We need a pocket-sized adapter that turns a technician's laptop into the screen, keyboard and mouse of a server that has dropped off the network, including in the BIOS. Today people wheel a monitor trolley through the aisles. Plan on 10,000 a year. I want to build it for about $60, and most of that will go on chips. There's no mains at the rack, so it runs from the USB ports, at most 500 mA from either. The laptop session must survive a server reboot.

At the server it plugs into a normal 15-pin VGA socket, with 4-40 jack posts 25 mm apart, and a USB-A socket. Neighbouring plugs leave about 40 x 18 mm round the VGA plug and the standard 16 x 8 mm round the USB one. It must reach a VGA socket 250 mm from the box and a USB socket 340 mm away. The laptop can be 1.5 m off. Our people already carry A to Mini-B cables, with grips up to 10.6 x 8.5 mm, so take those and put one in the pack. Everything comes on and off by hand, and small loose bits get lost, so keep them to a minimum.

Keep the box within 150 x 85 x 18 mm, including anything stiff where cables leave it, and under 200 g without the laptop cable. Cables get snagged: allow a 35 N pull on the server side and a 25 N upward tug on the laptop plug. Pushing that plug in can take 35 N. Room air goes up to 35 °C. It should show screens up to 1600 x 1200 at 60 Hz, pass the Class A emission limits, and let the technician see which of the laptop link, server video or server keyboard is at fault.

# The design

**Where the box can sit**

The first question is whether the electronics can ride on the VGA plug. I need a video converter, a logic chip with frame memory, a high-speed USB controller for the laptop and a small controller that acts as the server's keyboard and mouse. With two lead connectors and a Mini-B socket, I allow a board of 60 x 105 mm, or 6,300 mm². Beside the VGA socket I have 40 mm of width, so 36 mm inside 2 mm walls. The same area would then be 175 mm long, over the 150 mm limit and hanging from the server's connector. The box therefore goes on leads.

I could put sockets in the box and supply separate server cables. That means two more cables to lose. I fix both server leads to the box instead: 290 mm for VGA, from case to plug flange, and 385 mm for USB, from relief to grip. Only the laptop cable stays loose, a bought 1.8 m A to Mini-B.

**Two ports, one power budget**

One port gives 5 V x 0.5 A = 2.5 W. The laptop feeds the link electronics and the server feeds video capture, so a server reboot doesn't drop the session. Together they may draw 2.5 W. If the server's 5 V is dead, the laptop carries both, and the logic takes every second frame to stay inside 500 mA; that saving has to be measured. A 1600 x 1200 picture with its blanking is 2160 x 1250 x 60 = 162 MHz, so I choose a 170 MHz converter.

I want to do without a fan. The two large faces total 2 x 0.115 x 0.074 = 0.017 m². At about 10 W/m²K, 2.5 W warms them by some 15 K, or 29 K if one face is covered. That looks workable without vents for all but the video converter, whose grade ends at 70 °C, but has to be tested.

**The case**

The case is 115 x 74 x 15 mm, in two shells that meet 6 mm above the underside. A die-cast aluminium case would spread heat better, but floor and roof alone are about 115 x 74 x 2 x 2 = 34 cm³: 36 g in ABS and 92 g in aluminium. On a 170 g product, that extra 56 g breaks the 200 g limit. I use injection-moulded ABS, with 2 mm main walls, 1.6 mm end walls and draft along the pull. The end walls are sunk 1 mm, which needs slides in the mould.

The roof is arched. Above the board there is 7.5 mm of height in the middle and about 4 mm at the edges, so tall parts go near the centreline.

Snap hooks would save four screws, but I want the board clamped because the laptop plug pushes on it. Four 2.2 x 9.5 thread-forming screws pass through posts in the bottom and holes in the board, into 4.4 mm bosses in the top. The posts end at 3.9 mm and the bosses start at 5.5 mm, which is exactly the 1.6 mm board. Boards vary by about 10%, so the posts need crushable tips, not yet in the model, to clamp a thin one. Two 2 mm pegs in the top shell find the board before the screws do.

Three LEDs answer "which connection is at fault". Each has a clear polycarbonate guide up to a 1.1 mm hole in the roof.

**What a tug does**

I design the server leads for 40 N. Each has a soft PVC relief moulded on its jacket, with a groove that takes the rear wall. The flange inside can't grow downward, as the floor is only 0.2 mm below it, so it catches at the sides: 2.4 mm on each, over about 7.4 mm of height. That is 35 mm², or 1.1 MPa. The conductors arch loosely into latched crimp housings and carry none of it. The board is notched under them, because the lowest VGA core comes in at 4.8 mm, below the board's top.

The Mini-B socket has four legs soldered through the board. At 35 N, their section of 4 x 0.4 x 1.6 = 2.6 mm² sees 14 MPa. For an upward tug I take 30 N. Two 1.1 mm ribs stand 0.1 mm above the socket, and two more support the board under it. Pulled at the rear of its grip, about 20 mm out, the plug levers on these 7 mm long ribs, and the upper ones take about 30 x (20 + 7) / 7 = 116 N at their front ends. If only the first 2 mm carry it, they see 116 / (2 x 1.1 x 2) = 26 MPa. ABS yields at around 40 MPa, less when warm, so I want this tested.

**The VGA plug**

This is the hardest part of the mechanics. It has to screen fast video, hold its lead and keep two screws captive, all within 40 x 18 mm. I buy the connector with solder cups. An LDPE inner mould covers the joints. Two brass caps, 0.3 mm thick, close round it and are soldered to the connector. A bought ferrule crimps their tabs onto the folded-back braid. One cap shape serves both halves, so the cost aim pays for one press tool instead of two. A ferrite sleeve on the lead, under its own PVC cover, also works toward the emission limits.

A soft PVC hood, 34.5 x 15.5 mm, is moulded over everything. Two posts of the hood run through windows in the caps, so an unplugging pull reaches the metal.

Retaining clips on the thumbscrews would be two more small pieces. Instead, each 2.85 mm thread is screwed once through a 2.4 mm land in the soft hood, and a 2.2 mm neck then runs free in it. The screw moves 4.2 mm in all. Drawn back, its tip is 0.2 mm behind the flange face, so the plug goes home first. Screwed in, the tip stands 4 mm out and the knob bears on the hood.

The USB plug is a bought connector with a rear screening can. Its 15.5 x 7.6 mm PVC grip keys into four pockets in the shell.

**Making and assembling it**

At 10,000 a year, moulds for the shells and a progressive die for the caps are reasonable. The soft PVC pieces are shot directly on the leads, so they need no fastening. The thumbscrews are cold headed, with rolled threads. Connectors, ferrite, ferrule, case screws and laptop cable are bought.

The board is populated and programmed first. The VGA lead gets its ferrite and ferrule threaded on. Both leads then get their connectors, shields and mouldings. The thumbscrews, with their knobs already moulded on, are screwed into the hood, and both leads are plugged into the board. The top shell lies on its back. The light guides drop in, then the board with both reliefs, then the bottom shell and four screws. The adapter is tested between two computers and labelled.

**Check against the brief**

- Size: met with the laptop cable unplugged. 134 x 74 x 15 mm, including the reliefs, against 150 x 85 x 18 mm. Plugged in, its grip makes that about 151 mm long, or 159 mm with the boot. I have to ask whether that counts; if so, the reliefs must be shorter.
- Mass: 170 g estimated, to be weighed.
- Reach: met. 290 mm, 385 mm and 1.8 m, for 250 mm, 340 mm and 1.5 m.
- Room at the server: met. The VGA hood is 34.5 x 15.5 mm in 40 x 18 mm, and the USB grip 15.5 x 7.6 mm in 16 x 8 mm.
- Existing Mini-B cables: to be tested with the cables in use. The port is 12.4 x 8.8 mm, so the largest grip fits on paper, but with only 0.15 mm clear above and below.
- By hand, few loose bits: met. Only the laptop cable is separate. The thumbscrews can still be unscrewed on purpose, but that takes some 24 turns past their rear stop.
- 35 N on the server leads: to be tested. The flange bears at only 1.1 MPa, but the bending of the 1.6 mm wall has to be worked out, and the bond to the jackets and the crimps at both plugs need proof. So do the hood's posts, which see about 11 MPa at the window edges under 40 N.
- Laptop plug, 35 N in and 25 N up: to be tested. The push is light work for the legs, but a tug at the grip's rear levers hard on the ribs and the soldered joints.
- 500 mA per port, session through a reboot, 1600 x 1200, keyboard and mouse in the BIOS: to be tested with finished firmware. With the server's 5 V dead, the frame rate halves.
- 35 °C air: missed so far. I estimate the logic chip near 90 °C on a shelf in 40 °C air, against a 100 °C limit, and the air round the other chips may pass 70 °C, where their ordinary grades end. I therefore buy the frame memory, the USB controller and the keyboard and mouse controller in grades for 85 °C air, which may add to the cost. The video converter is still a 70 °C part. Either a 170 MHz one for 85 °C air has to be found, or a way to keep the air round it below 70 °C has to be worked out. The model doesn't have this change, as it shows the board without its chips. The temperatures have to be tested as well. The box must not lie in hotter rack exhaust, so I have to ask how warm the air by the sockets gets.
- Class A emissions: to be tested.
- Fault indication: there is a light for each of the three connections. What they report is to be tested with the firmware.
- $60: not costed yet; the parts must be priced before release. The shared cap, clipless screws, moulded-on PVC and bought connectors serve it. The price of that is repair: a faulty plug means a new lead.

design.py (build123d, millimetres) builds the pieces and their assembly, and ends with product, the parts list, where each made piece names the folder of its shop programs. Its other words: bodies: what moves as one, the first standing still; joins: how the copies of a body hold; joints: a tree, each at 0 in the pose drawn; stops: copies that meet at the end of a range; cables: drawn only; order: each copy with the way it comes from, and how far; show: about six seconds of the product at work; beside: lies by the product; yearly: how many are made in a year; spec: the ratings, loads, sizes and flows of such a product; lead: screwed in along its way; tools: tool points with their payload. Part 1 of 2:

FILE: design.py
"""USB laptop crash cart adapter: a two-shell case round one board, two moulded captive leads and a loose laptop cable."""
import math

from build123d import *


DRAFT = 1.5
LEAN = math.tan(math.radians(DRAFT))

# Case: flat underneath, arched on top, with sunk end walls
LENGTH, WIDTH, HEIGHT, SEAM = 115, 74, 15, 6
CROWN_R, SHOULDER_R, FOOT_R = 130, 4, 5
RIM, END_SUNK = 1.5, 1  # the rear wall is sunk like the front one
WALL, END_WALL, ROOT_R = 2, 1.6, 0.5
PLAY, GAP = 0.1, 0.2  # clearances of the mouldings: on each side of a seat, and at an end
END_OUT = LENGTH / 2 - END_SUNK
END_IN = END_OUT - END_WALL
LIP_T, LIP_H, LIP_L = 0.9, 1.2, 100
RIBS, RIB_T, RIB_L, RIB_PITCH = 3, 1.1, 56, 30
LABEL, LABEL_R, LABEL_T, LABEL_SUNK = (44, 60), 2, 0.1, 0.25

# Board and screws
BOARD_W, BOARD_L, BOARD_R, BOARD_T, BOARD_TOP = 60, 105, 2, 1.6, 5.5
BOARD_Z, BOARD_Y = BOARD_TOP - BOARD_T, BOARD_L / 2 - END_IN + 0.25
SCREWS = [(x, y) for x in (-20, 20) for y in (-46, 46)]
SCREW_D, SCREW_L, SCREW_POINT, SCREW_HEAD_D, SCREW_HEAD_H = 2.2, 9.5, (0.4, 1.76), 4.2, 1.83
SCREW_CLEAR, SCREW_PILOT, HEAD_ROOM_D, HEAD_SEAT = 2.5, 1.8, 4.7, 2.2
POST_D, BOSS_D, PILOT_TOP = 7.2, 4.4, 12.3
BOARD_NOTCH = (31, 7.5)  # cut from the rear edge, where the cores leave the leads
PEGS, PEG_D, PEG_OUT, LEAD_IN = [(-26.5, 2), (26.5, -40)], 2, 0.8, 0.4  # two pegs of the top shell find the board before its screws do

# Lead connectors, JST GH pattern: 1.25 pitch, side entry, latched. A size's first number is its width less the row of contacts.
WAY_PITCH, HEADER_Y, HEADER, HEADER_WALL = 1.25, 35.5, (4.5, 4.05, 4.25), 0.6
HOUSING, HOUSING_OUT, LATCH = (2.5, 5.7, 3), 2.3, (3, 1.2, 0.4)

# Status lights: laptop link, server video, server keyboard. Each guide stands over its LED on a cupped foot, shut in by board and boss.
LIGHTS = [(-26.5, -45 + 5.2 * k) for k in range(3)]
LIGHT_D, LIGHT_TOP = 1.1, 12
GUIDE_FOOT, GUIDE_CUP, GUIDE_D, GUIDE_SEAT, GUIDE_BOSS_D = (4.4, 2.1), (2.4, 1), 2, 10, 3.9

# USB 2.0 Mini-B: socket opening 6.9 x 3.1, five contacts at 0.8, plug 6.8 x 3.0 with a grip of 10.6 x 8.5 at most
MINI_OPENING, MINI_PLUG, MINI_PITCH = (6.9, 3.1), (6.8, 3), 0.8
SOCKET_T, SOCKET_L, SOCKET_Y, SOCKET_DEEP = 0.4, 9.2, -56.1, 6
TONGUE, TONGUE_Z = (5, 1.2), 0.35
LEG_W, LEG_OUT, LEG_SLOT = 1.6, 0.7, (0.8, 2)  # four legs of the shell are soldered through plated slots
LEGS = [(side * (MINI_OPENING[0] + SOCKET_T) / 2, y) for side in (-1, 1) for y in (3.3, 8.2)]
SOCKET_RIB_L, SOCKET_RIB_PITCH = 7, 4  # ribs over the socket and under the board's edge take a tug on the plug
SOCKET_H = MINI_OPENING[1] + 2 * SOCKET_T
SOCKET_Z = BOARD_TOP + SOCKET_H / 2
WINDOW, PORT, PORT_SUNK = (8.6, 4.6), (12.4, 8.8), 0.6

# Leads and their strain reliefs
VGA_LEAD_D, USB_LEAD_D, LEAD_X = 5, 3.6, 11
RELIEF_L, RELIEF_ROOT, RELIEF_TIP, RELIEF_R = 20, (15.5, 8.6), (11.5, 8.4), 2.5
RELIEF_NECK, RELIEF_FLANGE, FLANGE_T = (10.5, 7.2), (15.5, 7.6), 3.5
CORE_WIRE_D, CORE_ARCH = 0.8, 3  # the cores arch over the board, which leaves them slack
VGA_CORES = {13: "yellow", 10: "black", 14: "white", 5: "brown", 3: "blue", 8: "tin", 2: "green", 7: "tin", 1: "red", 6: "tin",
             12: "orange", 15: "grey", 9: "pink", 11: "violet", "drain": "tin"}  # plug pin and colour, in the order of the header's contacts
USB_CORES = ("red", "white", "green", "black", "tin")  # 5 V, D-, D+, ground, drain wire
RELIEF_IN = END_WALL + GAP + FLANGE_T

# Ferrite and its cover
SLEEVE_D, SLEEVE_BORE, SLEEVE_L = 16, 8, 28
COVER_D, COVER_L, COLLAR_D, COLLAR_L = 20, 40, 11, 2
COVER_GROOVES, COVER_PITCH, COVER_PANEL = 10, 2.8, (5.5, 16)
COVER_PINS, COVER_SLOTS, COVER_SLOT = (8.6, 11.2), (11.4, 33.5), (5, 1.5)

# VGA plug, DE-15 high-density D-sub: flange 30.8 x 12.5, shell 16.9 x 8.4 inside, 15 pins, 4-40 UNC screws 25 apart
FLANGE, FLANGE_H, JACK_PITCH, JACK_HOLE = (30.8, 12.5), 0.9, 25, 3.1
D_SHELL, D_SHELL_T, D_SHELL_L, DIMPLES_X = (16.9, 8.4), 0.4, 5.9, (-4, 0, 4)
PIN_D, PIN_L, PIN_PITCH, ROW_PITCH = 0.76, 5.2, 2.29, 1.98
PIN_6_X = 7.04 - JACK_PITCH / 2  # the standard places pin 6 from the screw's axis
PINS = [(PIN_6_X + (column + (0 if row == 1 else 0.5)) * PIN_PITCH, (1 - row) * ROW_PITCH)
        for row in range(3) for column in range(5)]  # pins 1 to 15; the middle row is offset to the side that the standard has
BACK_SHELL, BACK_Y, CUP_BLOCK, BLOCK_Y, CUP_Y = (18.6, 10), 5, (13.6, 6.4), 7, 9.5
VGA_FAN, VGA_FAN_Y, INNER_END, INNER_Y = (12.4, 5.4), 20, (10, 9), 22
INNER_RIBS, INNER_RIB_T, INNER_RIB_PITCH = 4, 2.2, 4.5
CAP_T, CAP_R, CAP_Y, CAP_RELIEF, CAP_LAP = 0.3, 0.3, 28, 0.6, 2
CAP_WINDOW, CAP_WINDOW_R, CAP_WINDOWS = (3, 2.2), 0.5, [(side * 6.9, 24.15) for side in (-1, 1)]  # the hood runs through both caps here, between two ribs
BRAID_D, CRIMP_AF, FERRULE_T, FERRULE_L, CRIMP_END, CAP_TAB_W = 5.5, 5.2, 0.4, 6, 34.5, 2.8  # the ferrule crimps the caps' tabs on the folded-back braid
CAP_TAB_Z = CRIMP_AF / 2 - CAP_T
HOOD, HOOD_L, HOOD_R = (34.5, 15.5), 31, 2
HOOD_GROOVES, GROOVE_DEPTH = [8.5 + 2.7 * k for k in range(8)], 0.4
HOOD_PANEL, HOOD_PANEL_AT = (11, 10.8), (7.5, 22)
TAIL_D, TAIL_END_D, TAIL_L = 13.5, 12, 10.5

# Thumbscrews: the thread is screwed once through a narrow land of its own length in the hood, and is then captive
THREAD_D, THREAD_PITCH, THREAD_L, TIP_OUT = 2.85, 0.635, 7.5, 3.5
NECK_D, NECK_Z, SHANK_D, STEM_L, STEM_HEAD = 2.2, 20, 2.8, 44, (4, 1.2)
FLOAT_IN, FLOAT_OUT = 0.5, 3.7
LAND_D, LAND_L, LAND_Y, GUIDE_BORE = 2.4, THREAD_L, THREAD_L - TIP_OUT + FLOAT_OUT, (3, 3.3)
KNOB_D, KNOB_ROOT_D, KNOB_L, FLUTES, FLUTE_DEPTH = 7.2, 6.6, 10.5, 22, 0.35
KNOB_Z = TIP_OUT + HOOD_L + FLOAT_IN

# USB 2.0 Standard-A plug: shell 12 x 4.5, standing 12 free
A_SHELL, A_SHELL_T, A_OUT, A_IN, A_DEEP = (12, 4.5), 0.3, 12, 6.8, 9
A_CONTACTS, A_TAIL = {3.5: 1, 1: 2, -1: 2, -3.5: 1}, 2  # each contact's place, and its start behind the nose: 5 V and ground make first
A_WINDOW, A_WINDOW_PITCH, A_WINDOW_Y, A_DIMPLE_Y = (2.4, 2), 5.6, -5.8, -2.2
A_KEY, A_KEY_DEEP = (3, 2.5), 1.5  # four pockets through the shell into the insulator key the grip
A_CAN_Y, A_FAN_Y, A_CRIMP_L = 11.5, 16, 4.5  # the rear can screens the joints, and its collar is crimped on braid and jacket
GRIP_PLAN, GRIP_H = [(7.75, 0), (7.75, 13.5), (5.2, 19.5), (5.2, 22), (7, 22), (7, 25)], 7.6
GRIP_PANEL, GRIP_PANEL_Y, GRIP_PINS = (10, 13), 9.5, (7.6, 11)
BOOT, BOOT_SLOTS, PANEL_SUNK = (7.4, 7, 10), 3, 0.3  # boot: root and end diameter, length

# Laptop cable, 1.8 m
LAPTOP_A_PLAN, LAPTOP_A_H, GREY_BOOT = [(7.75, 0), (7.75, 19), (4.5, 28)], 8, (7, 6.2, 8)
LAPTOP_A_PANEL, LAPTOP_A_PANEL_Y, LAPTOP_A_PINS, LAPTOP_A_RIBS = (9, 14), 9.5, (4, 18.5), [7 + 1.3 * k for k in range(6)]
MINI_PLAN, MINI_H, MINI_OUT = [(5.3, 0), (5.3, 15), (4, 18)], 7.6, 6.8
MINI_PANEL, MINI_PANEL_Y, MINI_PINS, MINI_RIBS, THUMB_RIBS = (6, 7), 5.5, (4.6, 10), (3.3, 5.5, 7.7), (12, 13.8, 15.6)
COIL, COIL_TURNS, COIL_PITCH = (60, 30.5), 6.5, 3.7

# Where the parts of the leads lie
VGA_AT = Pos(102.5, 81, HOOD[1] / 2)
USB_AT = Pos(70, 32, GRIP_H / 2) * Rot(0, 0, -3)
FERRITE_AT = Pos(-6.5, 126.5, COVER_D / 2) * Rot(0, 0, -4) * Rot(0, 12, 0)
COIL_AT = Pos(127, -42.5) * Rot(0, 0, 3)
LAPTOP_A_AT = Pos(172, -75, LAPTOP_A_H / 2) * Rot(0, 0, 94)
MINI_AT = Pos(170, -4, MINI_H / 2) * Rot(0, 0, 102)
VGA_RELIEF_AT, USB_RELIEF_AT = (Pos(x, END_OUT, SEAM) for x in (-LEAD_X, LEAD_X))
VGA_HEADER_AT, USB_HEADER_AT = (Pos(x, HEADER_Y, BOARD_TOP + HEADER[2] / 2) for x in (-LEAD_X, LEAD_X))


def across(y, z=0):
    """The plane square to the leads at y; a negative extrusion runs toward +y."""
    return Plane(origin=(0, y, z), x_dir=(1, 0, 0), z_dir=(0, -1, 0))


def prism(section, y0, y1, z=0):
    with BuildPart() as bar:
        with BuildSketch(across(y0, z)):
            add(section)
        extrude(amount=y0 - y1)
    return bar.part


def blend(*stations):
    """A ruled body through stations of (section, y)."""
    with BuildPart() as body:
        for section, y in stations:
            with BuildSketch(across(y)):
                add(section)
        loft(ruled=True)
    return body.part


def drafted(body, spare=0):
    """The body with its two end faces leaning in from the parting plane; spare keeps the front one square."""
    box = body.bounding_box()
    with BuildPart() as leaning:
        with BuildSketch():
            with Locations(box.center() - (0, spare / 2, 0)):
                Rectangle(2 * box.size.X, box.size.Y + spare)
        extrude(amount=box.size.Z, both=True, taper=1)
        add(body, mode=Mode.INTERSECT)
    return leaning.part


def disc(d):
    with BuildSketch() as section:
        Circle(d / 2)
    return section.sketch


def oblong(size, r, inset=0):
    with BuildSketch() as section:
        RectangleRounded(size[0] - 2 * inset, size[1] - 2 * inset, r - inset)
    return section.sketch


def parted(size, r, lean=LEAN, inset=0):
    """A rounded section that is widest on the parting line."""
    x, z = size[0] / 2 - inset, size[1] / 2 - inset
    with BuildSketch() as section:
        Polygon((x, 0), (x - lean * z, z), (lean * z - x, z), (-x, 0), (lean * z - x, -z), (x - lean * z, -z), align=None)
        fillet([v for v in section.vertices() if abs(v.Y) > z / 2], r - inset)
    return section.sketch


def hexagon(across_flats):
    with BuildSketch() as section:
        RegularPolygon(across_flats / 2, 6, major_radius=False)
    return section.sketch


# ---------------------------------------------------------------- case

def case_section(inset=0):
    x = WIDTH / 2 - inset
    side = [(x - LEAN * (SEAM - inset), inset), (x, SEAM), (x - LEAN * HEIGHT, SEAM + HEIGHT)]
    with BuildSketch() as section:
        Polygon(*side, *[(-x, z) for x, z in side[::-1]], align=None)
        with Locations((0, HEIGHT - CROWN_R)):
            Circle(CROWN_R - inset, mode=Mode.INTERSECT)
        fillet(section.vertices().group_by(Axis.Y)[-1], SHOULDER_R - inset)
        fillet(section.vertices().group_by(Axis.Y)[0], FOOT_R - inset)
    return section.sketch


def relief_section(size, grow=0):
    return parted((size[0] + 2 * grow, size[1] + 2 * grow), 0.8, lean=0.3)


def half_case(side):
    """The hollow shell above (side 1) or below (side -1) the seam, with its ports."""
    with BuildPart() as room:
        with BuildSketch(Plane.XY.offset(SEAM)):
            Rectangle(WIDTH, 2 * END_IN)
        extrude(amount=side * HEIGHT, taper=1)
        add(prism(case_section(WALL), -LENGTH, LENGTH), mode=Mode.INTERSECT)
        fillet([edge for edge in room.edges() if abs(edge.center().Y) > END_IN - 1 and abs(edge.center().Z - SEAM) > 0.01], ROOT_R)
    with BuildPart() as case:
        add(prism(case_section(), -LENGTH / 2, LENGTH / 2))
        split(bisect_by=Plane.XY.offset(SEAM), keep=Keep.TOP if side > 0 else Keep.BOTTOM)
        add(room.part, mode=Mode.SUBTRACT)
        for end in (-1, 1):
            add(prism(case_section(RIM), end * END_OUT, end * LENGTH), mode=Mode.SUBTRACT)
        add(prism(oblong(PORT, 1.6), -LENGTH, PORT_SUNK - END_OUT, SOCKET_Z), mode=Mode.SUBTRACT)
        add(prism(oblong(WINDOW, 0.8), -LENGTH, 1 - END_IN, SOCKET_Z), mode=Mode.SUBTRACT)
        with Locations((-LEAD_X, 0), (LEAD_X, 0)):
            add(prism(relief_section(RELIEF_NECK, PLAY), END_IN - 1, END_OUT, SEAM), mode=Mode.SUBTRACT)
    return case.part


def socket_ribs(z0, z1):
    """Two ribs behind the front wall, with their crests at z0 and their roots at z1."""
    with BuildPart() as ribs:
        with BuildSketch(Plane.XY.offset(z0)):
            with Locations((0, -END_IN - 0.2)), GridLocations(SOCKET_RIB_PITCH, 0, 2, 1):
                Rectangle(RIB_T, SOCKET_RIB_L, align=(Align.CENTER, Align.MIN))
        extrude(amount=z1 - z0, taper=-0.5)
    return ribs.part


def make_top_shell():
    with BuildPart() as bosses:
        with BuildSketch(Plane.XY.offset(BOARD_TOP)):
            with Locations(*SCREWS):
                Circle(BOSS_D / 2)
        extrude(amount=HEIGHT, taper=-1)
        with BuildSketch(Plane.XY.offset(BOARD_TOP + GUIDE_FOOT[1] + GAP)):
            with Locations(*LIGHTS):
                Circle(GUIDE_BOSS_D / 2)
        extrude(amount=HEIGHT - SEAM, taper=-1)
        with BuildSketch(Plane.XY.offset(BOARD_Z - PEG_OUT)):
            with Locations(*PEGS):
                Circle(PEG_D / 2)
        extrude(amount=HEIGHT, taper=-0.5)
        chamfer(bosses.edges().group_by(Axis.Z)[0], LEAD_IN)
        add(prism(case_section(WALL / 2), -END_IN, END_IN), mode=Mode.INTERSECT)
    with BuildPart() as shell:
        add(half_case(1))
        with BuildSketch(Plane.XY.offset(SEAM)):  # rebate for the lips
            Rectangle(WIDTH - 2 * (WALL - LIP_T - PLAY), LIP_L + 3 * GAP)
        extrude(amount=LIP_H + GAP, taper=5, mode=Mode.SUBTRACT)
        add(bosses.part)
        ceiling = shell.faces().sort_by(SortBy.AREA)[-2]
        fillet(ceiling.inner_wires().edges(), ROOT_R)
        add(socket_ribs(BOARD_TOP + SOCKET_H + PLAY, HEIGHT - WALL / 2))
        with BuildSketch(Plane.XY.offset(BOARD_TOP)):
            with Locations(*SCREWS):
                Circle(SCREW_PILOT / 2)
        extrude(amount=PILOT_TOP - BOARD_TOP, taper=0.6, mode=Mode.SUBTRACT)
        for d, top in ((GUIDE_D, GUIDE_SEAT), (LIGHT_D, HEIGHT)):
            with BuildSketch():
                with Locations(*LIGHTS):
                    Circle(d / 2)
            extrude(amount=top, mode=Mode.SUBTRACT)
        for places, z, mouth_d, bore_d in ((SCREWS, BOARD_TOP, SCREW_CLEAR, SCREW_PILOT - 0.1), (LIGHTS, GUIDE_SEAT, GUIDE_D, LIGHT_D)):  # funnels
            with Locations(*[(x, y, z) for x, y in places]):
                Cone(mouth_d / 2, bore_d / 2, 2 * LEAD_IN, align=(Align.CENTER, Align.CENTER, Align.MIN), mode=Mode.SUBTRACT)
    return shell.part


def make_bottom_shell():
    inside = WIDTH / 2 - WALL
    with BuildPart() as shell:
        add(half_case(-1))
        with BuildSketch(across(0, SEAM)):  # lips
            Polygon((inside, 0), (inside + LIP_T, 0), (inside + LIP_T - 0.1, LIP_H), (inside + 0.03, LIP_H), align=None)
            mirror(about=Plane.YZ)
        extrude(amount=LIP_L / 2, both=True)
        with BuildSketch(Plane.XY.offset(WALL)):  # posts and ribs under the board
            with Locations(*SCREWS):
                Circle(POST_D / 2)
            with GridLocations(0, RIB_PITCH, 1, RIBS):
                Rectangle(RIB_L, RIB_T)
        extrude(amount=BOARD_Z - WALL, taper=1)
        floor = shell.faces().filter_by(Plane.XY).filter_by_position(Axis.Z, WALL - 0.1, WALL + 0.1)[0]
        fillet(floor.inner_wires().edges(), ROOT_R)
        add(socket_ribs(BOARD_Z, WALL / 2))
        with Locations(Plane.XY.reverse()):
            with Locations(*SCREWS):
                CounterBoreHole(SCREW_CLEAR / 2, HEAD_ROOM_D / 2, HEAD_SEAT)
        with BuildSketch():
            RectangleRounded(LABEL[0] + 1, LABEL[1] + 1, LABEL_R + 0.5)
        extrude(amount=LABEL_SUNK, mode=Mode.SUBTRACT)
    return shell.part


def make_light_guide():
    foot, stem, tip, shoulder, draft = GUIDE_FOOT[0] / 2, GUIDE_D / 2 - PLAY, LIGHT_D / 2 - PLAY, GUIDE_SEAT - GAP - BOARD_TOP, 0.025
    with BuildPart() as guide:
        with BuildSketch(Plane.XZ):
            Polygon((0, 0), (foot, 0), (foot - draft, GUIDE_FOOT[1]), (stem, GUIDE_FOOT[1]), (stem - draft, shoulder - LEAD_IN), (tip, shoulder),
                    (tip - draft, LIGHT_TOP - BOARD_TOP), (0, LIGHT_TOP - BOARD_TOP), align=None)
        revolve(axis=Axis.Z)
        with BuildSketch():
            Circle(GUIDE_CUP[0] / 2)
        extrude(amount=GUIDE_CUP[1], taper=DRAFT, mode=Mode.SUBTRACT)
    return guide.part


def make_label():
    with BuildPart() as label:
        with BuildSketch():
            RectangleRounded(*LABEL, LABEL_R)
        extrude(amount=LABEL_T)
    return label.part


def make_case_screw():
    with BuildPart() as screw:
        Cylinder(SCREW_HEAD_D / 2, SCREW_HEAD_H, align=(Align.CENTER, Align.CENTER, Align.MIN))
        fillet(screw.edges().group_by(Axis.Z)[-1], 0.8)
        Cylinder(SCREW_D / 2, SCREW_L, align=(Align.CENTER, Align.CENTER, Align.MAX))
        chamfer(screw.edges().group_by(Axis.Z)[0], (SCREW_D - SCREW_POINT[0]) / 2, SCREW_POINT[1], reference=screw.faces().sort_by(Axis.Z)[0])
        with BuildSketch(Plane.XY.offset(SCREW_HEAD_H)):  # cross recess
            Rectangle(2.2, 0.5)
            Rectangle(0.5, 2.2)
        extrude(amount=-1, mode=Mode.SUBTRACT)
    return screw.part


# ---------------------------------------------------------------- board and socket

def make_board():
    with BuildPart() as board:
        with BuildSketch():
            with Locations((0, BOARD_Y)):
                Rectangle(BOARD_W, BOARD_L)
            with Locations((0, BOARD_Y + BOARD_L / 2)):
                Rectangle(*BOARD_NOTCH, align=(Align.CENTER, Align.MAX), mode=Mode.SUBTRACT)
            fillet(vertices(), BOARD_R)
            with Locations(*SCREWS):
                Circle(SCREW_CLEAR / 2, mode=Mode.SUBTRACT)
            with Locations(*PEGS):
                Circle(PEG_D / 2 + PLAY, mode=Mode.SUBTRACT)
            with Locations(*[(x, SOCKET_Y + y) for x, y in LEGS]):
                SlotOverall(*LEG_SLOT[::-1], rotation=90, mode=Mode.SUBTRACT)
        extrude(amount=BOARD_T)
    return board.part


def make_header(ways):
    """Its mouth is at y = 0, and its axis at z = 0."""
    row = (ways - 1) * WAY_PITCH
    with BuildPart() as header:
        Box(row + HEADER[0], *HEADER[1:], align=(Align.CENTER, Align.MAX, Align.CENTER))
        Box(row + HOUSING[0] + PLAY, HOUSING[1] - HOUSING_OUT, HEADER[2] - 2 * HEADER_WALL, align=(Align.CENTER, Align.MAX, Align.CENTER), mode=Mode.SUBTRACT)
        with Locations((0, -LATCH[1], 0)):  # window for the latch
            Box(LATCH[0] + GAP, LATCH[1] + GAP, HEADER[2], align=(Align.CENTER, Align.MAX, Align.MIN), mode=Mode.SUBTRACT)
    return header.part


def make_housing(ways):
    top, catch = HOUSING[2] / 2, -LATCH[1] - PLAY / 2
    with BuildPart() as housing:
        with Locations((0, HOUSING_OUT, 0)):
            Box((ways - 1) * WAY_PITCH + HOUSING[0], *HOUSING[1:], align=(Align.CENTER, Align.MAX, Align.CENTER))
        with BuildSketch(Plane.YZ):  # the latch's barb, without its thumb lever
            Polygon((catch - LATCH[1], top), (catch, top), (catch, top + LATCH[2]), align=None)
        extrude(amount=LATCH[0] / 2, both=True)
        with GridLocations(WAY_PITCH, 0, ways, 1):
            add(prism(disc(CORE_WIRE_D), 0, HOUSING_OUT), mode=Mode.SUBTRACT)
    return housing.part


def mini_section(size, grow=0):
    x, z = size[0] / 2 + grow, size[1] / 2 + grow
    side = [(x - 0.7, -z), (x - 0.7, -0.4), (x, 0.4), (x, z)]
    with BuildSketch() as section:
        Polygon(*side, *[(-x, z) for x, z in side[::-1]], align=None)
        fillet(section.vertices(), 0.4 + grow)
    return section.sketch

def make_socket_shell():
    with BuildPart() as shell:
        add(prism(mini_section(MINI_OPENING, SOCKET_T), 0, SOCKET_L))
        with Locations(*[(x, y, BOARD_Z - LEG_OUT - SOCKET_Z) for x, y in LEGS]):
            Box(SOCKET_T, LEG_W, LEG_OUT + BOARD_T + SOCKET_H - 1, align=(Align.CENTER, Align.CENTER, Align.MIN))
        add(prism(mini_section(MINI_OPENING), 0, SOCKET_L), mode=Mode.SUBTRACT)
    return shell.part


def make_socket_insert():
    with BuildPart() as insert:
        add(prism(mini_section(MINI_OPENING), SOCKET_DEEP, SOCKET_L))
        add(prism(oblong(TONGUE, 0.2), 0.8, SOCKET_DEEP, TONGUE_Z))
        with GridLocations(MINI_PITCH, 0, 5, 1):  # contact channels
            add(prism(oblong((0.45, 0.8), 0.1), 0, SOCKET_DEEP, TONGUE_Z - TONGUE[1] / 2), mode=Mode.SUBTRACT)
    return insert.part


# ---------------------------------------------------------------- mouldings on the leads

def make_relief(lead_d):
    with BuildPart() as relief:
        add(drafted(blend((parted(RELIEF_ROOT, RELIEF_R, lean=0.12), 0), (parted(RELIEF_TIP, RELIEF_R, lean=0.12), RELIEF_L))))
        add(drafted(prism(relief_section(RELIEF_FLANGE), -RELIEF_IN, FLANGE_T - RELIEF_IN)))
        add(prism(relief_section(RELIEF_NECK), 1 - RELIEF_IN, 1))
        add(prism(disc(lead_d), -RELIEF_IN, RELIEF_L), mode=Mode.SUBTRACT)
    return relief.part


def make_vga_relief():
    return make_relief(VGA_LEAD_D)


def make_usb_relief():
    return make_relief(USB_LEAD_D)


def make_ferrite():
    with BuildPart() as core:
        with BuildSketch(Plane.XZ):
            Circle(SLEEVE_D / 2)
            Circle(SLEEVE_BORE / 2, mode=Mode.SUBTRACT)
        extrude(amount=SLEEVE_L / 2, both=True)
    return core.part


def make_ferrite_cover():
    half = COVER_L / 2
    end = [(COVER_D / 2, half - 0.3), (COLLAR_D / 2, half), (COLLAR_D / 2 - 0.2, half + COLLAR_L - 0.2), (VGA_LEAD_D / 2, half + COLLAR_L)]
    with BuildPart() as cover:
        with BuildSketch():
            Polygon(*[(r, -y) for r, y in end[::-1]], *end, align=None)
            fillet(vertices().group_by(Axis.X)[-1], 2)
            fillet(vertices().filter_by_position(Axis.X, COLLAR_D / 2 - 0.5, COLLAR_D / 2 - 0.1), 1)
            with Locations((COVER_D / 2, 0)), GridLocations(0, COVER_PITCH, 1, COVER_GROOVES):
                RegularPolygon(GROOVE_DEPTH, 4, mode=Mode.SUBTRACT)
        revolve(axis=Axis.Y)
        for face in (Plane.XY, Plane.XY.reverse()):
            with BuildSketch(face.offset(COVER_D / 2 - 0.7)):
                Rectangle(*COVER_PANEL)
            extrude(amount=1, mode=Mode.SUBTRACT)
            with BuildSketch(face.offset(COVER_D / 7)):  # slots, and the holes of the pins that hold the ferrite in the mould
                with GridLocations(*COVER_PINS, 2, 2):
                    Circle(0.55)
                with GridLocations(*COVER_SLOTS, 2, 2):
                    SlotOverall(*COVER_SLOT)
            extrude(amount=COVER_D / 2, taper=-1, mode=Mode.SUBTRACT)
        add(make_ferrite(), mode=Mode.SUBTRACT)
    return cover.part


# ---------------------------------------------------------------- VGA plug

def d_section(grow=0):
    with BuildSketch() as section:
        Trapezoid(D_SHELL[0] + 1 + 2 * grow, D_SHELL[1] + 2 * grow, 80, rotation=180)
        fillet(section.vertices(), 2.6 + grow)
    return section.sketch


def vga_flange():
    with BuildPart() as flange:
        add(prism(oblong(FLANGE, 1), 0, FLANGE_H))
        with GridLocations(JACK_PITCH, 0, 2, 1):
            add(prism(disc(JACK_HOLE), 0, FLANGE_H), mode=Mode.SUBTRACT)
    return flange.part


def make_vga_shell():
    with BuildPart() as shell:
        add(vga_flange())
        add(blend((d_section(D_SHELL_T), -D_SHELL_L), (d_section(D_SHELL_T), -0.6), (d_section(D_SHELL_T + 0.6), 0)))
        add(prism(oblong(BACK_SHELL, 1), FLANGE_H, BACK_Y))
        add(prism(d_section(), -D_SHELL_L, BACK_Y), mode=Mode.SUBTRACT)
        with Locations(*[(x, -D_SHELL_L / 2, side * (D_SHELL[1] / 2 + D_SHELL_T + 1.3)) for x in DIMPLES_X for side in (-1, 1)]):
            Sphere(1.6, mode=Mode.SUBTRACT)  # earthing dimples
    return shell.part


def make_vga_pins():
    with BuildPart() as pins:
        with BuildSketch(across(-PIN_L)):
            with Locations(*PINS):
                Circle(PIN_D / 2)
        extrude(amount=-PIN_L - CUP_Y)
        fillet(pins.edges().group_by(Axis.Y)[0], 0.3)
    return pins.part


def make_vga_insulator():
    with BuildPart() as insulator:
        add(prism(d_section(), 0, BACK_Y))
        add(prism(oblong(CUP_BLOCK, 1), BACK_Y, BLOCK_Y))
        add(make_vga_pins(), mode=Mode.SUBTRACT)
    return insulator.part


def vga_joints():
    """The cup block, cores and folded-back braid that the inner mould is shot round."""
    with BuildPart() as joints:  # the melt also fills in between the cores
        add(prism(oblong(CUP_BLOCK, 1), BACK_Y, BLOCK_Y))
        add(prism(oblong(VGA_FAN, 1), BLOCK_Y, CUP_Y))
        add(blend((oblong(VGA_FAN, 1), CUP_Y), (oblong((BRAID_D + 0.2, BRAID_D + 0.2), BRAID_D / 2), VGA_FAN_Y)))
        add(prism(disc(BRAID_D), VGA_FAN_Y, 2 * HOOD_L))
    return joints.part


def make_inner_mould():
    full, waist, back = parted(BACK_SHELL, 1, inset=PLAY), parted(INNER_END, 3), CAP_Y - CAP_T - GAP
    with BuildPart() as inner:
        add(blend((full, BACK_Y), (full, CUP_Y), (waist, INNER_Y), (waist, back - 1)))
        with Locations(*[(0, back - k * INNER_RIB_PITCH) for k in range(INNER_RIBS)]):  # ribs prop the shield while the hood is shot
            add(drafted(prism(full, -INNER_RIB_T, 0)))
        add(vga_joints(), mode=Mode.SUBTRACT)
    return inner.part


def cap_section(inset=0):
    """Round a cap's roof and sides. One side stands a thickness further out, and laps over the other cap."""
    with BuildSketch() as section:
        with Locations((-CAP_T / 2, 0)):
            add(oblong((BACK_SHELL[0] + 3 * CAP_T, BACK_SHELL[1] + 2 * CAP_T), CAP_R + CAP_T, inset))
        with Locations((0, -CAP_LAP / 2)):
            Rectangle(*HOOD, align=(Align.CENTER, Align.MAX), mode=Mode.SUBTRACT)
    return section.sketch


def cap_windows():
    with BuildPart() as windows:
        with BuildSketch():
            with Locations(*CAP_WINDOWS):
                RectangleRounded(*CAP_WINDOW, CAP_WINDOW_R)
        extrude(amount=BACK_SHELL[1], both=True)
    return windows.part


def make_shield_cap():
    x, z, bend = BACK_SHELL[0] / 2, BACK_SHELL[1] / 2, CAP_R + CAP_T
    with BuildPart() as cap:
        with BuildSketch(Plane.YZ):  # back wall
            with Locations((CAP_Y - 5, 0)):
                RectangleRounded(10, 2 * (z + CAP_T), bend)
                RectangleRounded(10 - 2 * CAP_T, 2 * z, CAP_R, mode=Mode.SUBTRACT)
            with Locations((CAP_Y, 0)):
                Rectangle(4, 2 * z, align=(Align.MAX, Align.MIN), mode=Mode.INTERSECT)
        extrude(amount=x - CAP_R - CAP_RELIEF, both=True)
        Box(BRAID_D, 2 * CRIMP_END, 2 * (CAP_TAB_Z + bend + CAP_T), mode=Mode.SUBTRACT)
        with BuildSketch(Plane.YZ):  # tab, bent out of the back wall to lie on the braid
            with Locations((CAP_Y - CAP_T + 10, CAP_TAB_Z + 10)):
                RectangleRounded(20, 20, bend)
                RectangleRounded(20 - 2 * CAP_T, 20 - 2 * CAP_T, CAP_R, mode=Mode.SUBTRACT)
            Rectangle(CRIMP_END, z - CAP_R, align=Align.MIN, mode=Mode.INTERSECT)
        extrude(amount=CAP_TAB_W / 2, both=True)
        add(prism(cap_section() - cap_section(CAP_T), FLANGE_H, CAP_Y - bend - CAP_RELIEF))  # roof with its two sides
        add(cap_windows(), mode=Mode.SUBTRACT)
    return cap.part


def make_ferrule():
    """As crimped."""
    return prism(hexagon(CRIMP_AF + 2 * FERRULE_T) - hexagon(CRIMP_AF), CRIMP_END - FERRULE_L, CRIMP_END)


def shielded_plug():
    """The flange, closed shield, ferrule and jacket that the hood is shot round."""
    with BuildPart() as plug:
        with Locations(Rot(0, 0, 0), Rot(0, 180, 0)):
            add(prism(cap_section(), FLANGE_H, CAP_Y))
        add(cap_windows(), mode=Mode.SUBTRACT)  # the melt also fills the groove round these two posts
        add(vga_flange())
        add(prism(hexagon(CRIMP_AF + 2 * FERRULE_T), CAP_Y, CRIMP_END))
        add(prism(disc(VGA_LEAD_D), CRIMP_END, 2 * HOOD_L))
    return plug.part


def make_vga_hood():
    full, groove = parted(HOOD, HOOD_R), parted(HOOD, HOOD_R, inset=GROOVE_DEPTH)
    grooves = [station for y in HOOD_GROOVES for station in ((full, y - GROOVE_DEPTH), (groove, y), (full, y + GROOVE_DEPTH))]
    with BuildPart() as hood:
        add(drafted(blend((groove, 0), (full, GROOVE_DEPTH), *grooves, (full, HOOD_L - 0.8), (parted(HOOD, HOOD_R, inset=0.8), HOOD_L)), spare=1))
        add(blend((disc(TAIL_D), HOOD_L - 0.2), (disc(TAIL_END_D), HOOD_L + TAIL_L - 0.6), (disc(TAIL_END_D - 1.2), HOOD_L + TAIL_L)))
        with BuildSketch(Plane.XY.offset(HOOD[1] / 2)):
            with Locations(HOOD_PANEL_AT):
                Rectangle(*HOOD_PANEL)
        extrude(amount=-GROOVE_DEPTH - 0.05, mode=Mode.SUBTRACT)
        add(shielded_plug(), mode=Mode.SUBTRACT)
        with GridLocations(JACK_PITCH, 0, 2, 1):
            add(prism(disc(JACK_HOLE), 0, LAND_Y), mode=Mode.SUBTRACT)
            add(prism(disc(LAND_D), LAND_Y, LAND_Y + LAND_L), mode=Mode.SUBTRACT)
            add(blend((disc(GUIDE_BORE[0]), LAND_Y + LAND_L), (disc(GUIDE_BORE[1]), HOOD_L)), mode=Mode.SUBTRACT)
    return hood.part


def stem_outline(thread_d, neck_d):
    """Half section of a thumbscrew, from its tip at z = 0."""
    head_r, head_z = STEM_HEAD[0] / 2, STEM_L - STEM_HEAD[1]
    return [(0, 0), (thread_d / 2 - 0.3, 0), (thread_d / 2, 0.5), (thread_d / 2, THREAD_L), (neck_d / 2, THREAD_L), (neck_d / 2, NECK_Z),
            (SHANK_D / 2, NECK_Z + 0.5), (SHANK_D / 2, head_z), (head_r, head_z), (head_r, STEM_L - 0.3), (head_r - 0.3, STEM_L), (0, STEM_L)]


def make_thumbscrew():
    with BuildPart() as screw:
        with BuildSketch(Plane.XZ):
            Polygon(*stem_outline(THREAD_D, NECK_D), align=None)
        revolve(axis=Axis.Z)
    return screw.part


def make_knob():
    with BuildPart() as knob:
        for d, z in ((KNOB_ROOT_D, KNOB_Z), (KNOB_D, KNOB_Z + KNOB_L)):
            with BuildSketch(Plane.XY.offset(z)):
                Polygon(*[Vector(d / 2 - FLUTE_DEPTH * (k % 3 == 0), 0).rotate(Axis.Z, 120 * k / FLUTES) for k in range(3 * FLUTES)], align=None)
        loft(ruled=True)
        add(make_thumbscrew(), mode=Mode.SUBTRACT)
    return knob.part


# ---------------------------------------------------------------- USB plugs

def usb_keys():
    with BuildPart() as keys:
        with Locations(*[(0, A_IN / 2, side * A_SHELL[1] / 2) for side in (-1, 1)]), GridLocations(A_WINDOW_PITCH, 0, 2, 1):
            Box(*A_KEY, 2 * A_KEY_DEEP)
    return keys.part


def make_usb_shell():
    with BuildPart() as shell:
        add(prism(oblong(A_SHELL, 0.5), -A_OUT, A_IN))
        add(prism(oblong(A_SHELL, 0.5, A_SHELL_T), -A_OUT, A_IN), mode=Mode.SUBTRACT)
        with Locations((0, A_WINDOW_Y)), GridLocations(A_WINDOW_PITCH, 0, 2, 1):  # latch windows
            Box(*A_WINDOW, 2 * A_SHELL[1], mode=Mode.SUBTRACT)
        with Locations((0, A_DIMPLE_Y, A_SHELL[1] / 2)):  # staking dimple
            Cylinder(0.6, 0.3, mode=Mode.SUBTRACT)
        add(usb_keys(), mode=Mode.SUBTRACT)
    return shell.part


def can_body(inset=0):
    full, neck = oblong(A_SHELL, 0.5, inset), oblong((A_SHELL[1], A_SHELL[1]), 2, inset)
    with BuildPart() as body:
        add(blend((full, A_IN), (full, A_CAN_Y), (neck, A_FAN_Y - inset)))
        add(prism(disc(USB_LEAD_D + 2 * (A_SHELL_T - inset)), A_CAN_Y, A_FAN_Y + A_CRIMP_L))
    return body.part


def make_usb_can():
    """As closed and crimped."""
    with BuildPart() as can:
        add(can_body())
        add(can_body(A_SHELL_T), mode=Mode.SUBTRACT)
    return can.part


def make_usb_contacts():
    with BuildPart() as contacts:
        for x, start in A_CONTACTS.items():
            with Locations((x, start - A_OUT, 0)):
                Box(1, A_OUT - start + A_IN + A_TAIL, 0.2, align=(Align.CENTER, Align.MIN, Align.CENTER))
    return contacts.part


def make_usb_insulator():
    with BuildPart() as insulator:
        add(prism(oblong(A_SHELL, 0.5, A_SHELL_T), 0.3 - A_OUT, A_IN))
        with Locations((0, -A_OUT, 0)):
            Box(A_SHELL[0], A_DEEP, A_SHELL[1], align=(Align.CENTER, Align.MIN, Align.MIN), mode=Mode.SUBTRACT)
        add([make_usb_contacts(), usb_keys()], mode=Mode.SUBTRACT)
    return insulator.part


def wired_usb_plug():
    """The shell, can and jacket that a USB-A grip is shot round."""
    with BuildPart() as plug:
        add(prism(oblong(A_SHELL, 0.5), -A_OUT, A_IN))
        add(usb_keys(), mode=Mode.SUBTRACT)
        add(can_body())
        add(prism(disc(USB_LEAD_D), A_FAN_Y, 50))
    return plug.part


def grip_body(plan, height, boot_size, panel, panel_y, pins):
    """A flat grip of the given half outline, with a sunk panel and two pin holes on top and a slotted boot behind."""
    back, (boot_d, end_d, boot_l) = plan[-1][1], boot_size
    with BuildPart() as boot:
        add(blend((disc(boot_d), back - 1), (disc(end_d), back + boot_l - 0.5), (disc(end_d - 1), back + boot_l)))
        for k in range(BOOT_SLOTS):
            with BuildSketch(across(back + boot_l * (k + 0.7) / (BOOT_SLOTS + 0.7))):
                Circle(boot_d)
                Circle(end_d / 2 - 0.7, mode=Mode.SUBTRACT)
                Rectangle(2 * boot_d, 1.2, rotation=90 * k, mode=Mode.SUBTRACT)
            extrude(amount=-1, mode=Mode.SUBTRACT)
    with BuildPart() as grip:
        with BuildSketch():
            Polygon(*plan, *[(-x, y) for x, y in plan[::-1]], align=None)
        extrude(amount=height / 2, taper=DRAFT)
        chamfer(grip.edges().group_by(Axis.Z)[-1], 0.5)
        mirror(about=Plane.XY)
        add(boot.part)
        with BuildSketch(Plane.XY.offset(height / 2)):
            with Locations((0, panel_y)):
                RectangleRounded(*panel, 0.6)
        extrude(amount=-PANEL_SUNK, mode=Mode.SUBTRACT)
        with Locations((0, pins[1], height / 2)), GridLocations(pins[0], 0, 2, 1):
            Hole(0.5, 1)
    return grip.part


def make_usb_grip():
    with BuildPart() as grip:
        add(grip_body(GRIP_PLAN, GRIP_H, BOOT, GRIP_PANEL, GRIP_PANEL_Y, GRIP_PINS))
        add(wired_usb_plug(), mode=Mode.SUBTRACT)
    return grip.part


def make_laptop_a_grip():
    with BuildPart() as grip:
        add(grip_body(LAPTOP_A_PLAN, LAPTOP_A_H, GREY_BOOT, LAPTOP_A_PANEL, LAPTOP_A_PANEL_Y, LAPTOP_A_PINS))
        with Locations(*[(side * LAPTOP_A_PLAN[0][0], y) for side in (-1, 1) for y in LAPTOP_A_RIBS]):
            Box(1, 0.6, LAPTOP_A_H, mode=Mode.SUBTRACT)
        add(wired_usb_plug(), mode=Mode.SUBTRACT)
    return grip.part


def make_mini_shell():
    with BuildPart() as shell:
        add(prism(mini_section(MINI_PLUG), -MINI_OUT, 0))
        add(prism(oblong(TONGUE, 0.2, -PLAY), -MINI_OUT, -1, TONGUE_Z), mode=Mode.SUBTRACT)
        with Locations((0, 2 - MINI_OUT, MINI_PLUG[1] / 2)):  # latch slot
            Box(2.6, 0.8, 0.5, mode=Mode.SUBTRACT)
    return shell.part


def make_mini_grip():
    with BuildPart() as grip:
        add(grip_body(MINI_PLAN, MINI_H, GREY_BOOT, MINI_PANEL, MINI_PANEL_Y, MINI_PINS))
        with Locations(*[(side * MINI_PLAN[0][0], y) for side in (-1, 1) for y in MINI_RIBS]):
            Box(1.6, 0.9, MINI_H, mode=Mode.SUBTRACT)
        with Locations(*[(0, y, MINI_H / 2) for y in THUMB_RIBS]):
            Box(5, 0.9, 0.8)
        add(prism(disc(USB_LEAD_D), MINI_PLAN[-1][1], 50), mode=Mode.SUBTRACT)
    return grip.part


# ---------------------------------------------------------------- cables

def on(place, y, x=0, z=0):
    return tuple((place * Pos(x, y, z)).position)


def cable(d, finish, *points):
    """A smooth run through the points; it leaves and arrives along its first and last stretch."""
    ways = [Vector(points[min(k + 1, len(points) - 1)]) - Vector(points[max(k - 1, 0)]) for k in range(len(points))]
    return {"d": d, "finish": finish, "through": [["frame", list(p), list(w.normalized())] for p, w in zip(points, ways)]}


def coil():
    """The laptop cable's turns: inward on the floor, then outward on top."""
    for step in range(1, int(12 * COIL_TURNS) - 1):
        turn, angle = step / 12, math.radians(-90 - 30 * step)
        grow = -COIL_PITCH * min(turn, COIL_TURNS - turn)
        slack = max(0, 17 - 6 * turn) * max(0, math.cos(angle)) ** 2
        rise = min(1, max(0, 3 * turn - 1.5 * COIL_TURNS + 0.5))
        yield on(COIL_AT, (COIL[1] + grow) * math.sin(angle), (COIL[0] + grow + slack) * math.cos(angle), USB_LEAD_D * (0.5 + rise))


def cores_to_header(relief, header, colours):
    """The stripped cores, from their bundle at the jacket's end over the board's notch into the housing."""
    for k, colour in enumerate(colours):
        x, y, z = on(relief, -RELIEF_IN, ((len(colours) - 1) // 3 / 2 - k // 3) * CORE_WIRE_D, (k % 3 - 1) * CORE_WIRE_D)
        way_x, way_y, way_z = on(header, HOUSING_OUT, ((len(colours) - 1) / 2 - k) * WAY_PITCH)
        crest = ((x + way_x) / 2, (y + way_y) / 2, z + CORE_ARCH)
        yield cable(CORE_WIRE_D, colour, (x, y + 2, z), (x, y, z), crest, (way_x, way_y + 0.5, way_z), (way_x, way_y - HOUSING_OUT, way_z))


def core_to_plug(plug, jacket_y, tail_y, x, z, colour):
    """A stripped core, from the jacket's end to its solder tail."""
    return cable(CORE_WIRE_D, colour, on(plug, jacket_y, x / 3, z / 2), on(plug, tail_y + 1, x, z), on(plug, tail_y, x, z))


VGA_TO_FERRITE = [*[on(VGA_RELIEF_AT, y) for y in (-RELIEF_IN, RELIEF_L - 4, RELIEF_L)], (-9.8, 91, 8), *[on(FERRITE_AT, y) for y in (-24, -20, 0)]]
VGA_TO_PLUG = [*[on(FERRITE_AT, y) for y in (0, 20, 24)], (1, 164, 8.5), (14, 176, 7), (36, 181, 6), (57, 177, 6), (76, 168, 6), (91, 156, 6.5), (100, 141, 7.5),
               *[on(VGA_AT, y) for y in (HOOD_L + TAIL_L + 3, HOOD_L + TAIL_L - 2, VGA_FAN_Y)]]  # the lead is 290 from case to flange
USB_LEAD = [*[on(USB_RELIEF_AT, y) for y in (-RELIEF_IN, RELIEF_L - 4, RELIEF_L)], (9, 95, 4.5), (8, 113, 2.5), (14, 137, 1.8), (31, 154, 1.8), (53, 152, 1.8),
            (67, 133, 1.8), (65, 111, 1.8), (48, 97, 1.8), (27, 97, 3.5), (12, 110, 6.5), (12, 131, 5.8), (25, 149, 5.6), (46, 154, 5.6), (63, 141, 5.6),
            (71, 120, 5.6), (73.5, 95, 4.5), *[on(USB_AT, y) for y in (38, 33, A_FAN_Y)]]  # 385 between relief and grip

LAPTOP_LEAD = [on(LAPTOP_A_AT, A_FAN_Y), on(LAPTOP_A_AT, 38), *coil(), on(MINI_AT, 28), on(MINI_AT, MINI_PLAN[-1][1])]  # 1800 over the plugs

if __name__ == "__main__":
    case_screw, light_guide, shield_cap, thumbscrew, knob = make_case_screw(), make_light_guide(), make_shield_cap(), make_thumbscrew(), make_knob()
    usb_shell, usb_insulator, usb_contacts, usb_can = make_usb_shell(), make_usb_insulator(), make_usb_contacts(), make_usb_can()
    jacks = [VGA_AT * Location((side * JACK_PITCH / 2, -TIP_OUT, 0), (-90, 0, 0)) for side in (-1, 1)]
    assembly = Compound(children=[
        Location((0, 0, 0)) * make_bottom_shell(),  # Bottom shell-1
        Location((0, 0, 0)) * make_top_shell(),  # Top shell-1
        Location((0, 0, BOARD_Z)) * make_board(),  # Board-1
        Location((0, SOCKET_Y, SOCKET_Z)) * make_socket_shell(),  # Socket shell-1
        Location((0, SOCKET_Y, SOCKET_Z)) * make_socket_insert(),  # Socket insert-1
        VGA_HEADER_AT * make_header(len(VGA_CORES)),  # VGA header-1
        VGA_HEADER_AT * make_housing(len(VGA_CORES)),  # VGA housing-1
        USB_HEADER_AT * make_header(len(USB_CORES)),  # USB header-1
        USB_HEADER_AT * make_housing(len(USB_CORES)),  # USB housing-1
        *[Location((x, y, BOARD_TOP)) * light_guide for x, y in LIGHTS],  # Light guide
        *[Location((x, y, HEAD_SEAT), (180, 0, 0)) * case_screw for x, y in SCREWS],  # Case screw
        Location((0, 0, LABEL_SUNK - LABEL_T)) * make_label(),  # Label-1
        VGA_RELIEF_AT * make_vga_relief(),  # VGA relief-1
        USB_RELIEF_AT * make_usb_relief(),  # USB relief-1
        FERRITE_AT * make_ferrite(),  # Ferrite-1
        FERRITE_AT * make_ferrite_cover(),  # Ferrite cover-1
        VGA_AT * make_vga_shell(),  # VGA shell-1
        VGA_AT * make_vga_insulator(),  # VGA insulator-1
        VGA_AT * make_vga_pins(),  # VGA pins-1
        VGA_AT * make_inner_mould(),  # Inner mould-1
        *[VGA_AT * Rot(0, turn, 0) * shield_cap for turn in (0, 180)],  # Shield cap
        VGA_AT * make_ferrule(),  # Ferrule-1
        VGA_AT * make_vga_hood(),  # VGA hood-1
        *[place * thumbscrew for place in jacks],  # Thumbscrew
        *[place * knob for place in jacks],  # Knob
        USB_AT * usb_shell,  # USB-A shell-1
        USB_AT * usb_insulator,  # USB-A insulator-1
        USB_AT * usb_contacts,  # USB-A contacts-1
        USB_AT * usb_can,  # USB-A can-1
        USB_AT * make_usb_grip(),  # USB grip-1
        LAPTOP_A_AT * usb_shell,  # Laptop plug shell-1
        LAPTOP_A_AT * usb_insulator,  # Laptop plug insulator-1
        LAPTOP_A_AT * usb_contacts,  # Laptop plug contacts-1
        LAPTOP_A_AT * usb_can,  # Laptop plug can-1
        LAPTOP_A_AT * make_laptop_a_grip(),  # Laptop plug grip-1
        MINI_AT * make_mini_shell(),  # Mini-B plug shell-1
        MINI_AT * make_mini_grip(),  # Mini-B plug grip-1
    ])

SOCKET = "USB 2.0 Mini-B socket, 5 surface-mount contacts, 4 through-hole shell legs, 1 A"
D_SUB = "D-sub plug DE-15 high density, male, solder cups"
A_PLUG = "USB 2.0 Standard-A cable plug for overmoulding, 4 solder tails, rear shield can with cable crimp, 1.5 A"
A_END = "Standard-A plug, moulded on a USB 2.0 A to Mini-B cable, 1.8 m"
MINI_END = "Mini-B plug, moulded on a USB 2.0 A to Mini-B cable, 1.8 m"
BLACK, GREY, BLUE = "#303032 plastic", "#b4b3ae plastic", "#3f6fd0 plastic"
SIDES = {"left": 1, "right": 2}
LAPTOP_A, LAPTOP_MINI = [f"Laptop plug {part}-1" for part in ("shell", "insulator", "contacts", "can", "grip")], ["Mini-B plug shell-1", "Mini-B plug grip-1"]

product = {
    "name": "USB laptop crash cart adapter",
    "yearly": 10000,
    "pieces": {
        "Bottom shell": {"folder": "bottom_shell", "material": "ABS", "finish": BLACK},
        "Top shell": {"folder": "top_shell", "material": "ABS", "finish": BLACK},
        "Board": {"folder": "board", "material": "FR4", "finish": "green"},
        "Socket shell": {"bought": SOCKET, "material": "brass", "finish": "nickel", "grams": 0.6},
        "Socket insert": {"bought": SOCKET, "material": "pbt", "finish": "black plastic", "grams": 0.2},  # with its five contacts
        # headers and housings include their contacts
        "VGA header": {"bought": "wire-to-board header JST SM15B-GHS-TB, 15 ways, 1 A", "material": "pa", "finish": "white plastic", "grams": 0.5},
        "VGA housing": {"bought": "latching crimp housing JST GHR-15V-S, 15 ways, 1 A", "material": "pbt", "finish": "white plastic", "grams": 0.4},
        "USB header": {"bought": "wire-to-board header JST SM05B-GHS-TB, 5 ways, 1 A", "material": "pa", "finish": "white plastic", "grams": 0.2},
        "USB housing": {"bought": "latching crimp housing JST GHR-05V-S, 5 ways, 1 A", "material": "pbt", "finish": "white plastic", "grams": 0.2},
        "Light guide": {"folder": "light_guide", "material": "PC", "finish": "clear"},
        "Case screw": {"bought": "TAPPING 2.2x9.5"},
        "Label": {"folder": "label", "material": "PET", "finish": "light grey plastic"},
        # the PVC of reliefs, ferrite cover, hood and grips is the plasticised kind, about 90 Shore A, which welds to the jackets; the knobs' is rigid
        "VGA relief": {"folder": "vga_relief", "material": "PVC", "finish": BLACK},
        "USB relief": {"folder": "usb_relief", "material": "PVC", "finish": BLACK},
        "Ferrite": {"bought": "ferrite sleeve 16 x 8 x 28, NiZn", "material": "ferrite", "finish": "dark grey", "grams": 22},
        "Ferrite cover": {"folder": "ferrite_cover", "material": "PVC", "finish": BLACK},
        "VGA shell": {"bought": D_SUB, "material": "steel", "finish": "nickel", "grams": 4},
        "VGA insulator": {"bought": D_SUB, "material": "pbt", "finish": "#1d4468 plastic", "grams": 1.1},
        "VGA pins": {"bought": D_SUB, "material": "brass, gold flash", "finish": "gold", "grams": 0.8},
        "Inner mould": {"folder": "inner_mould", "material": "LDPE", "finish": "white plastic"},
        "Shield cap": {"folder": "shield_cap", "material": "brass C260", "finish": "tin"},
        "Ferrule": {"bought": "hexagon crimp ferrule for braid, 6.4 bore x 6", "material": "copper", "finish": "tin", "grams": 0.4},
        "VGA hood": {"folder": "vga_hood", "material": "PVC", "finish": BLUE},
        "Thumbscrew": {"folder": "thumbscrew", "material": "cold-heading steel C10C", "finish": "nickel",
                       "threads": [{"male": True, "d": THREAD_D, "pitch": THREAD_PITCH, "from": [0, 0, 0], "to": [0, 0, THREAD_L]}]},
        "Knob": {"folder": "knob", "material": "PVC", "finish": BLUE},
        "USB-A shell": {"bought": A_PLUG, "material": "steel", "finish": "nickel", "grams": 1.4},
        "USB-A insulator": {"bought": A_PLUG, "material": "pbt", "finish": "white plastic", "grams": 0.8},
        "USB-A contacts": {"bought": A_PLUG, "material": "brass, gold flash", "finish": "gold", "grams": 0.1},
        "USB-A can": {"bought": A_PLUG, "material": "steel", "finish": "nickel", "grams": 0.7},
        "USB grip": {"folder": "usb_grip", "material": "PVC", "finish": BLACK},
        # the laptop cable is one bought unit, named once for each end; its small plug's shell includes the insulator and contacts
        "Laptop plug shell": {"bought": A_END, "material": "steel", "finish": "nickel", "grams": 1.4},
        "Laptop plug insulator": {"bought": A_END, "material": "pbt", "finish": "white plastic", "grams": 0.8},
        "Laptop plug contacts": {"bought": A_END, "material": "brass, gold flash", "finish": "gold", "grams": 0.1},
        "Laptop plug can": {"bought": A_END, "material": "steel", "finish": "nickel", "grams": 0.7},
        "Laptop plug grip": {"bought": A_END, "material": "pvc", "finish": GREY, "grams": 4},
        "Mini-B plug shell": {"bought": MINI_END, "material": "steel", "finish": "nickel", "grams": 0.6},
        "Mini-B plug grip": {"bought": MINI_END, "material": "pvc", "finish": GREY, "grams": 2.5},
    },
    "bodies": {"frame": ["Bottom shell-1"], **{f"{side} screw": [f"Thumbscrew-{n}", f"Knob-{n}"] for side, n in SIDES.items()}},
    "joins": [  # reliefs, ferrite cover, inner mould, hood and grip are also moulded onto the jackets, and each core is crimped at one end and soldered at the other
        *[[part, "Board-1", "solder"] for part in ("Socket shell-1", "VGA header-1", "USB header-1")],
        *[[f"{lead} housing-1", f"{lead} header-1", "snap"] for lead in ("VGA", "USB")],
        ["Label-1", "Bottom shell-1", "glue"],
        ["Ferrite cover-1", "Ferrite-1", "overmould"],
        ["Inner mould-1", "VGA insulator-1", "overmould"],
        *[[f"Shield cap-{n}", "VGA shell-1", "solder"] for n in (1, 2)],
        ["Shield cap-1", "Shield cap-2", "solder"],
        *[["Ferrule-1", f"Shield cap-{n}", "solder"] for n in (1, 2)],  # once it is crimped on the lead
        *[["VGA hood-1", inside, "overmould"] for inside in ("VGA shell-1", "Shield cap-1", "Shield cap-2", "Inner mould-1", "Ferrule-1")],
        *[[f"Knob-{n}", f"Thumbscrew-{n}", "overmould"] for n in (1, 2)],
        *[["USB grip-1", f"USB-A {part}-1", "overmould"] for part in ("shell", "insulator", "can")],
    ],
    # in a server's jack posts the slide is tied to the turn by the thread; at its rear stop a screw can be unscrewed back through the land
    "joints": [{"name": side, "type": "turn-slide", "on": "frame", "moves": f"{side} screw", "at": on(VGA_AT, HOOD_L / 2, (n - 1.5) * JACK_PITCH),
                "axis": [0, -1, 0], "range": [-FLOAT_OUT, FLOAT_IN]} for side, n in SIDES.items()],
    "stops": [{"joint": f"{side}.slide", "at": at, "between": [f"{piece}-{n}", "VGA hood-1"]}
              for side, n in SIDES.items() for at, piece in ((FLOAT_IN, "Knob"), (-FLOAT_OUT, "Thumbscrew"))],
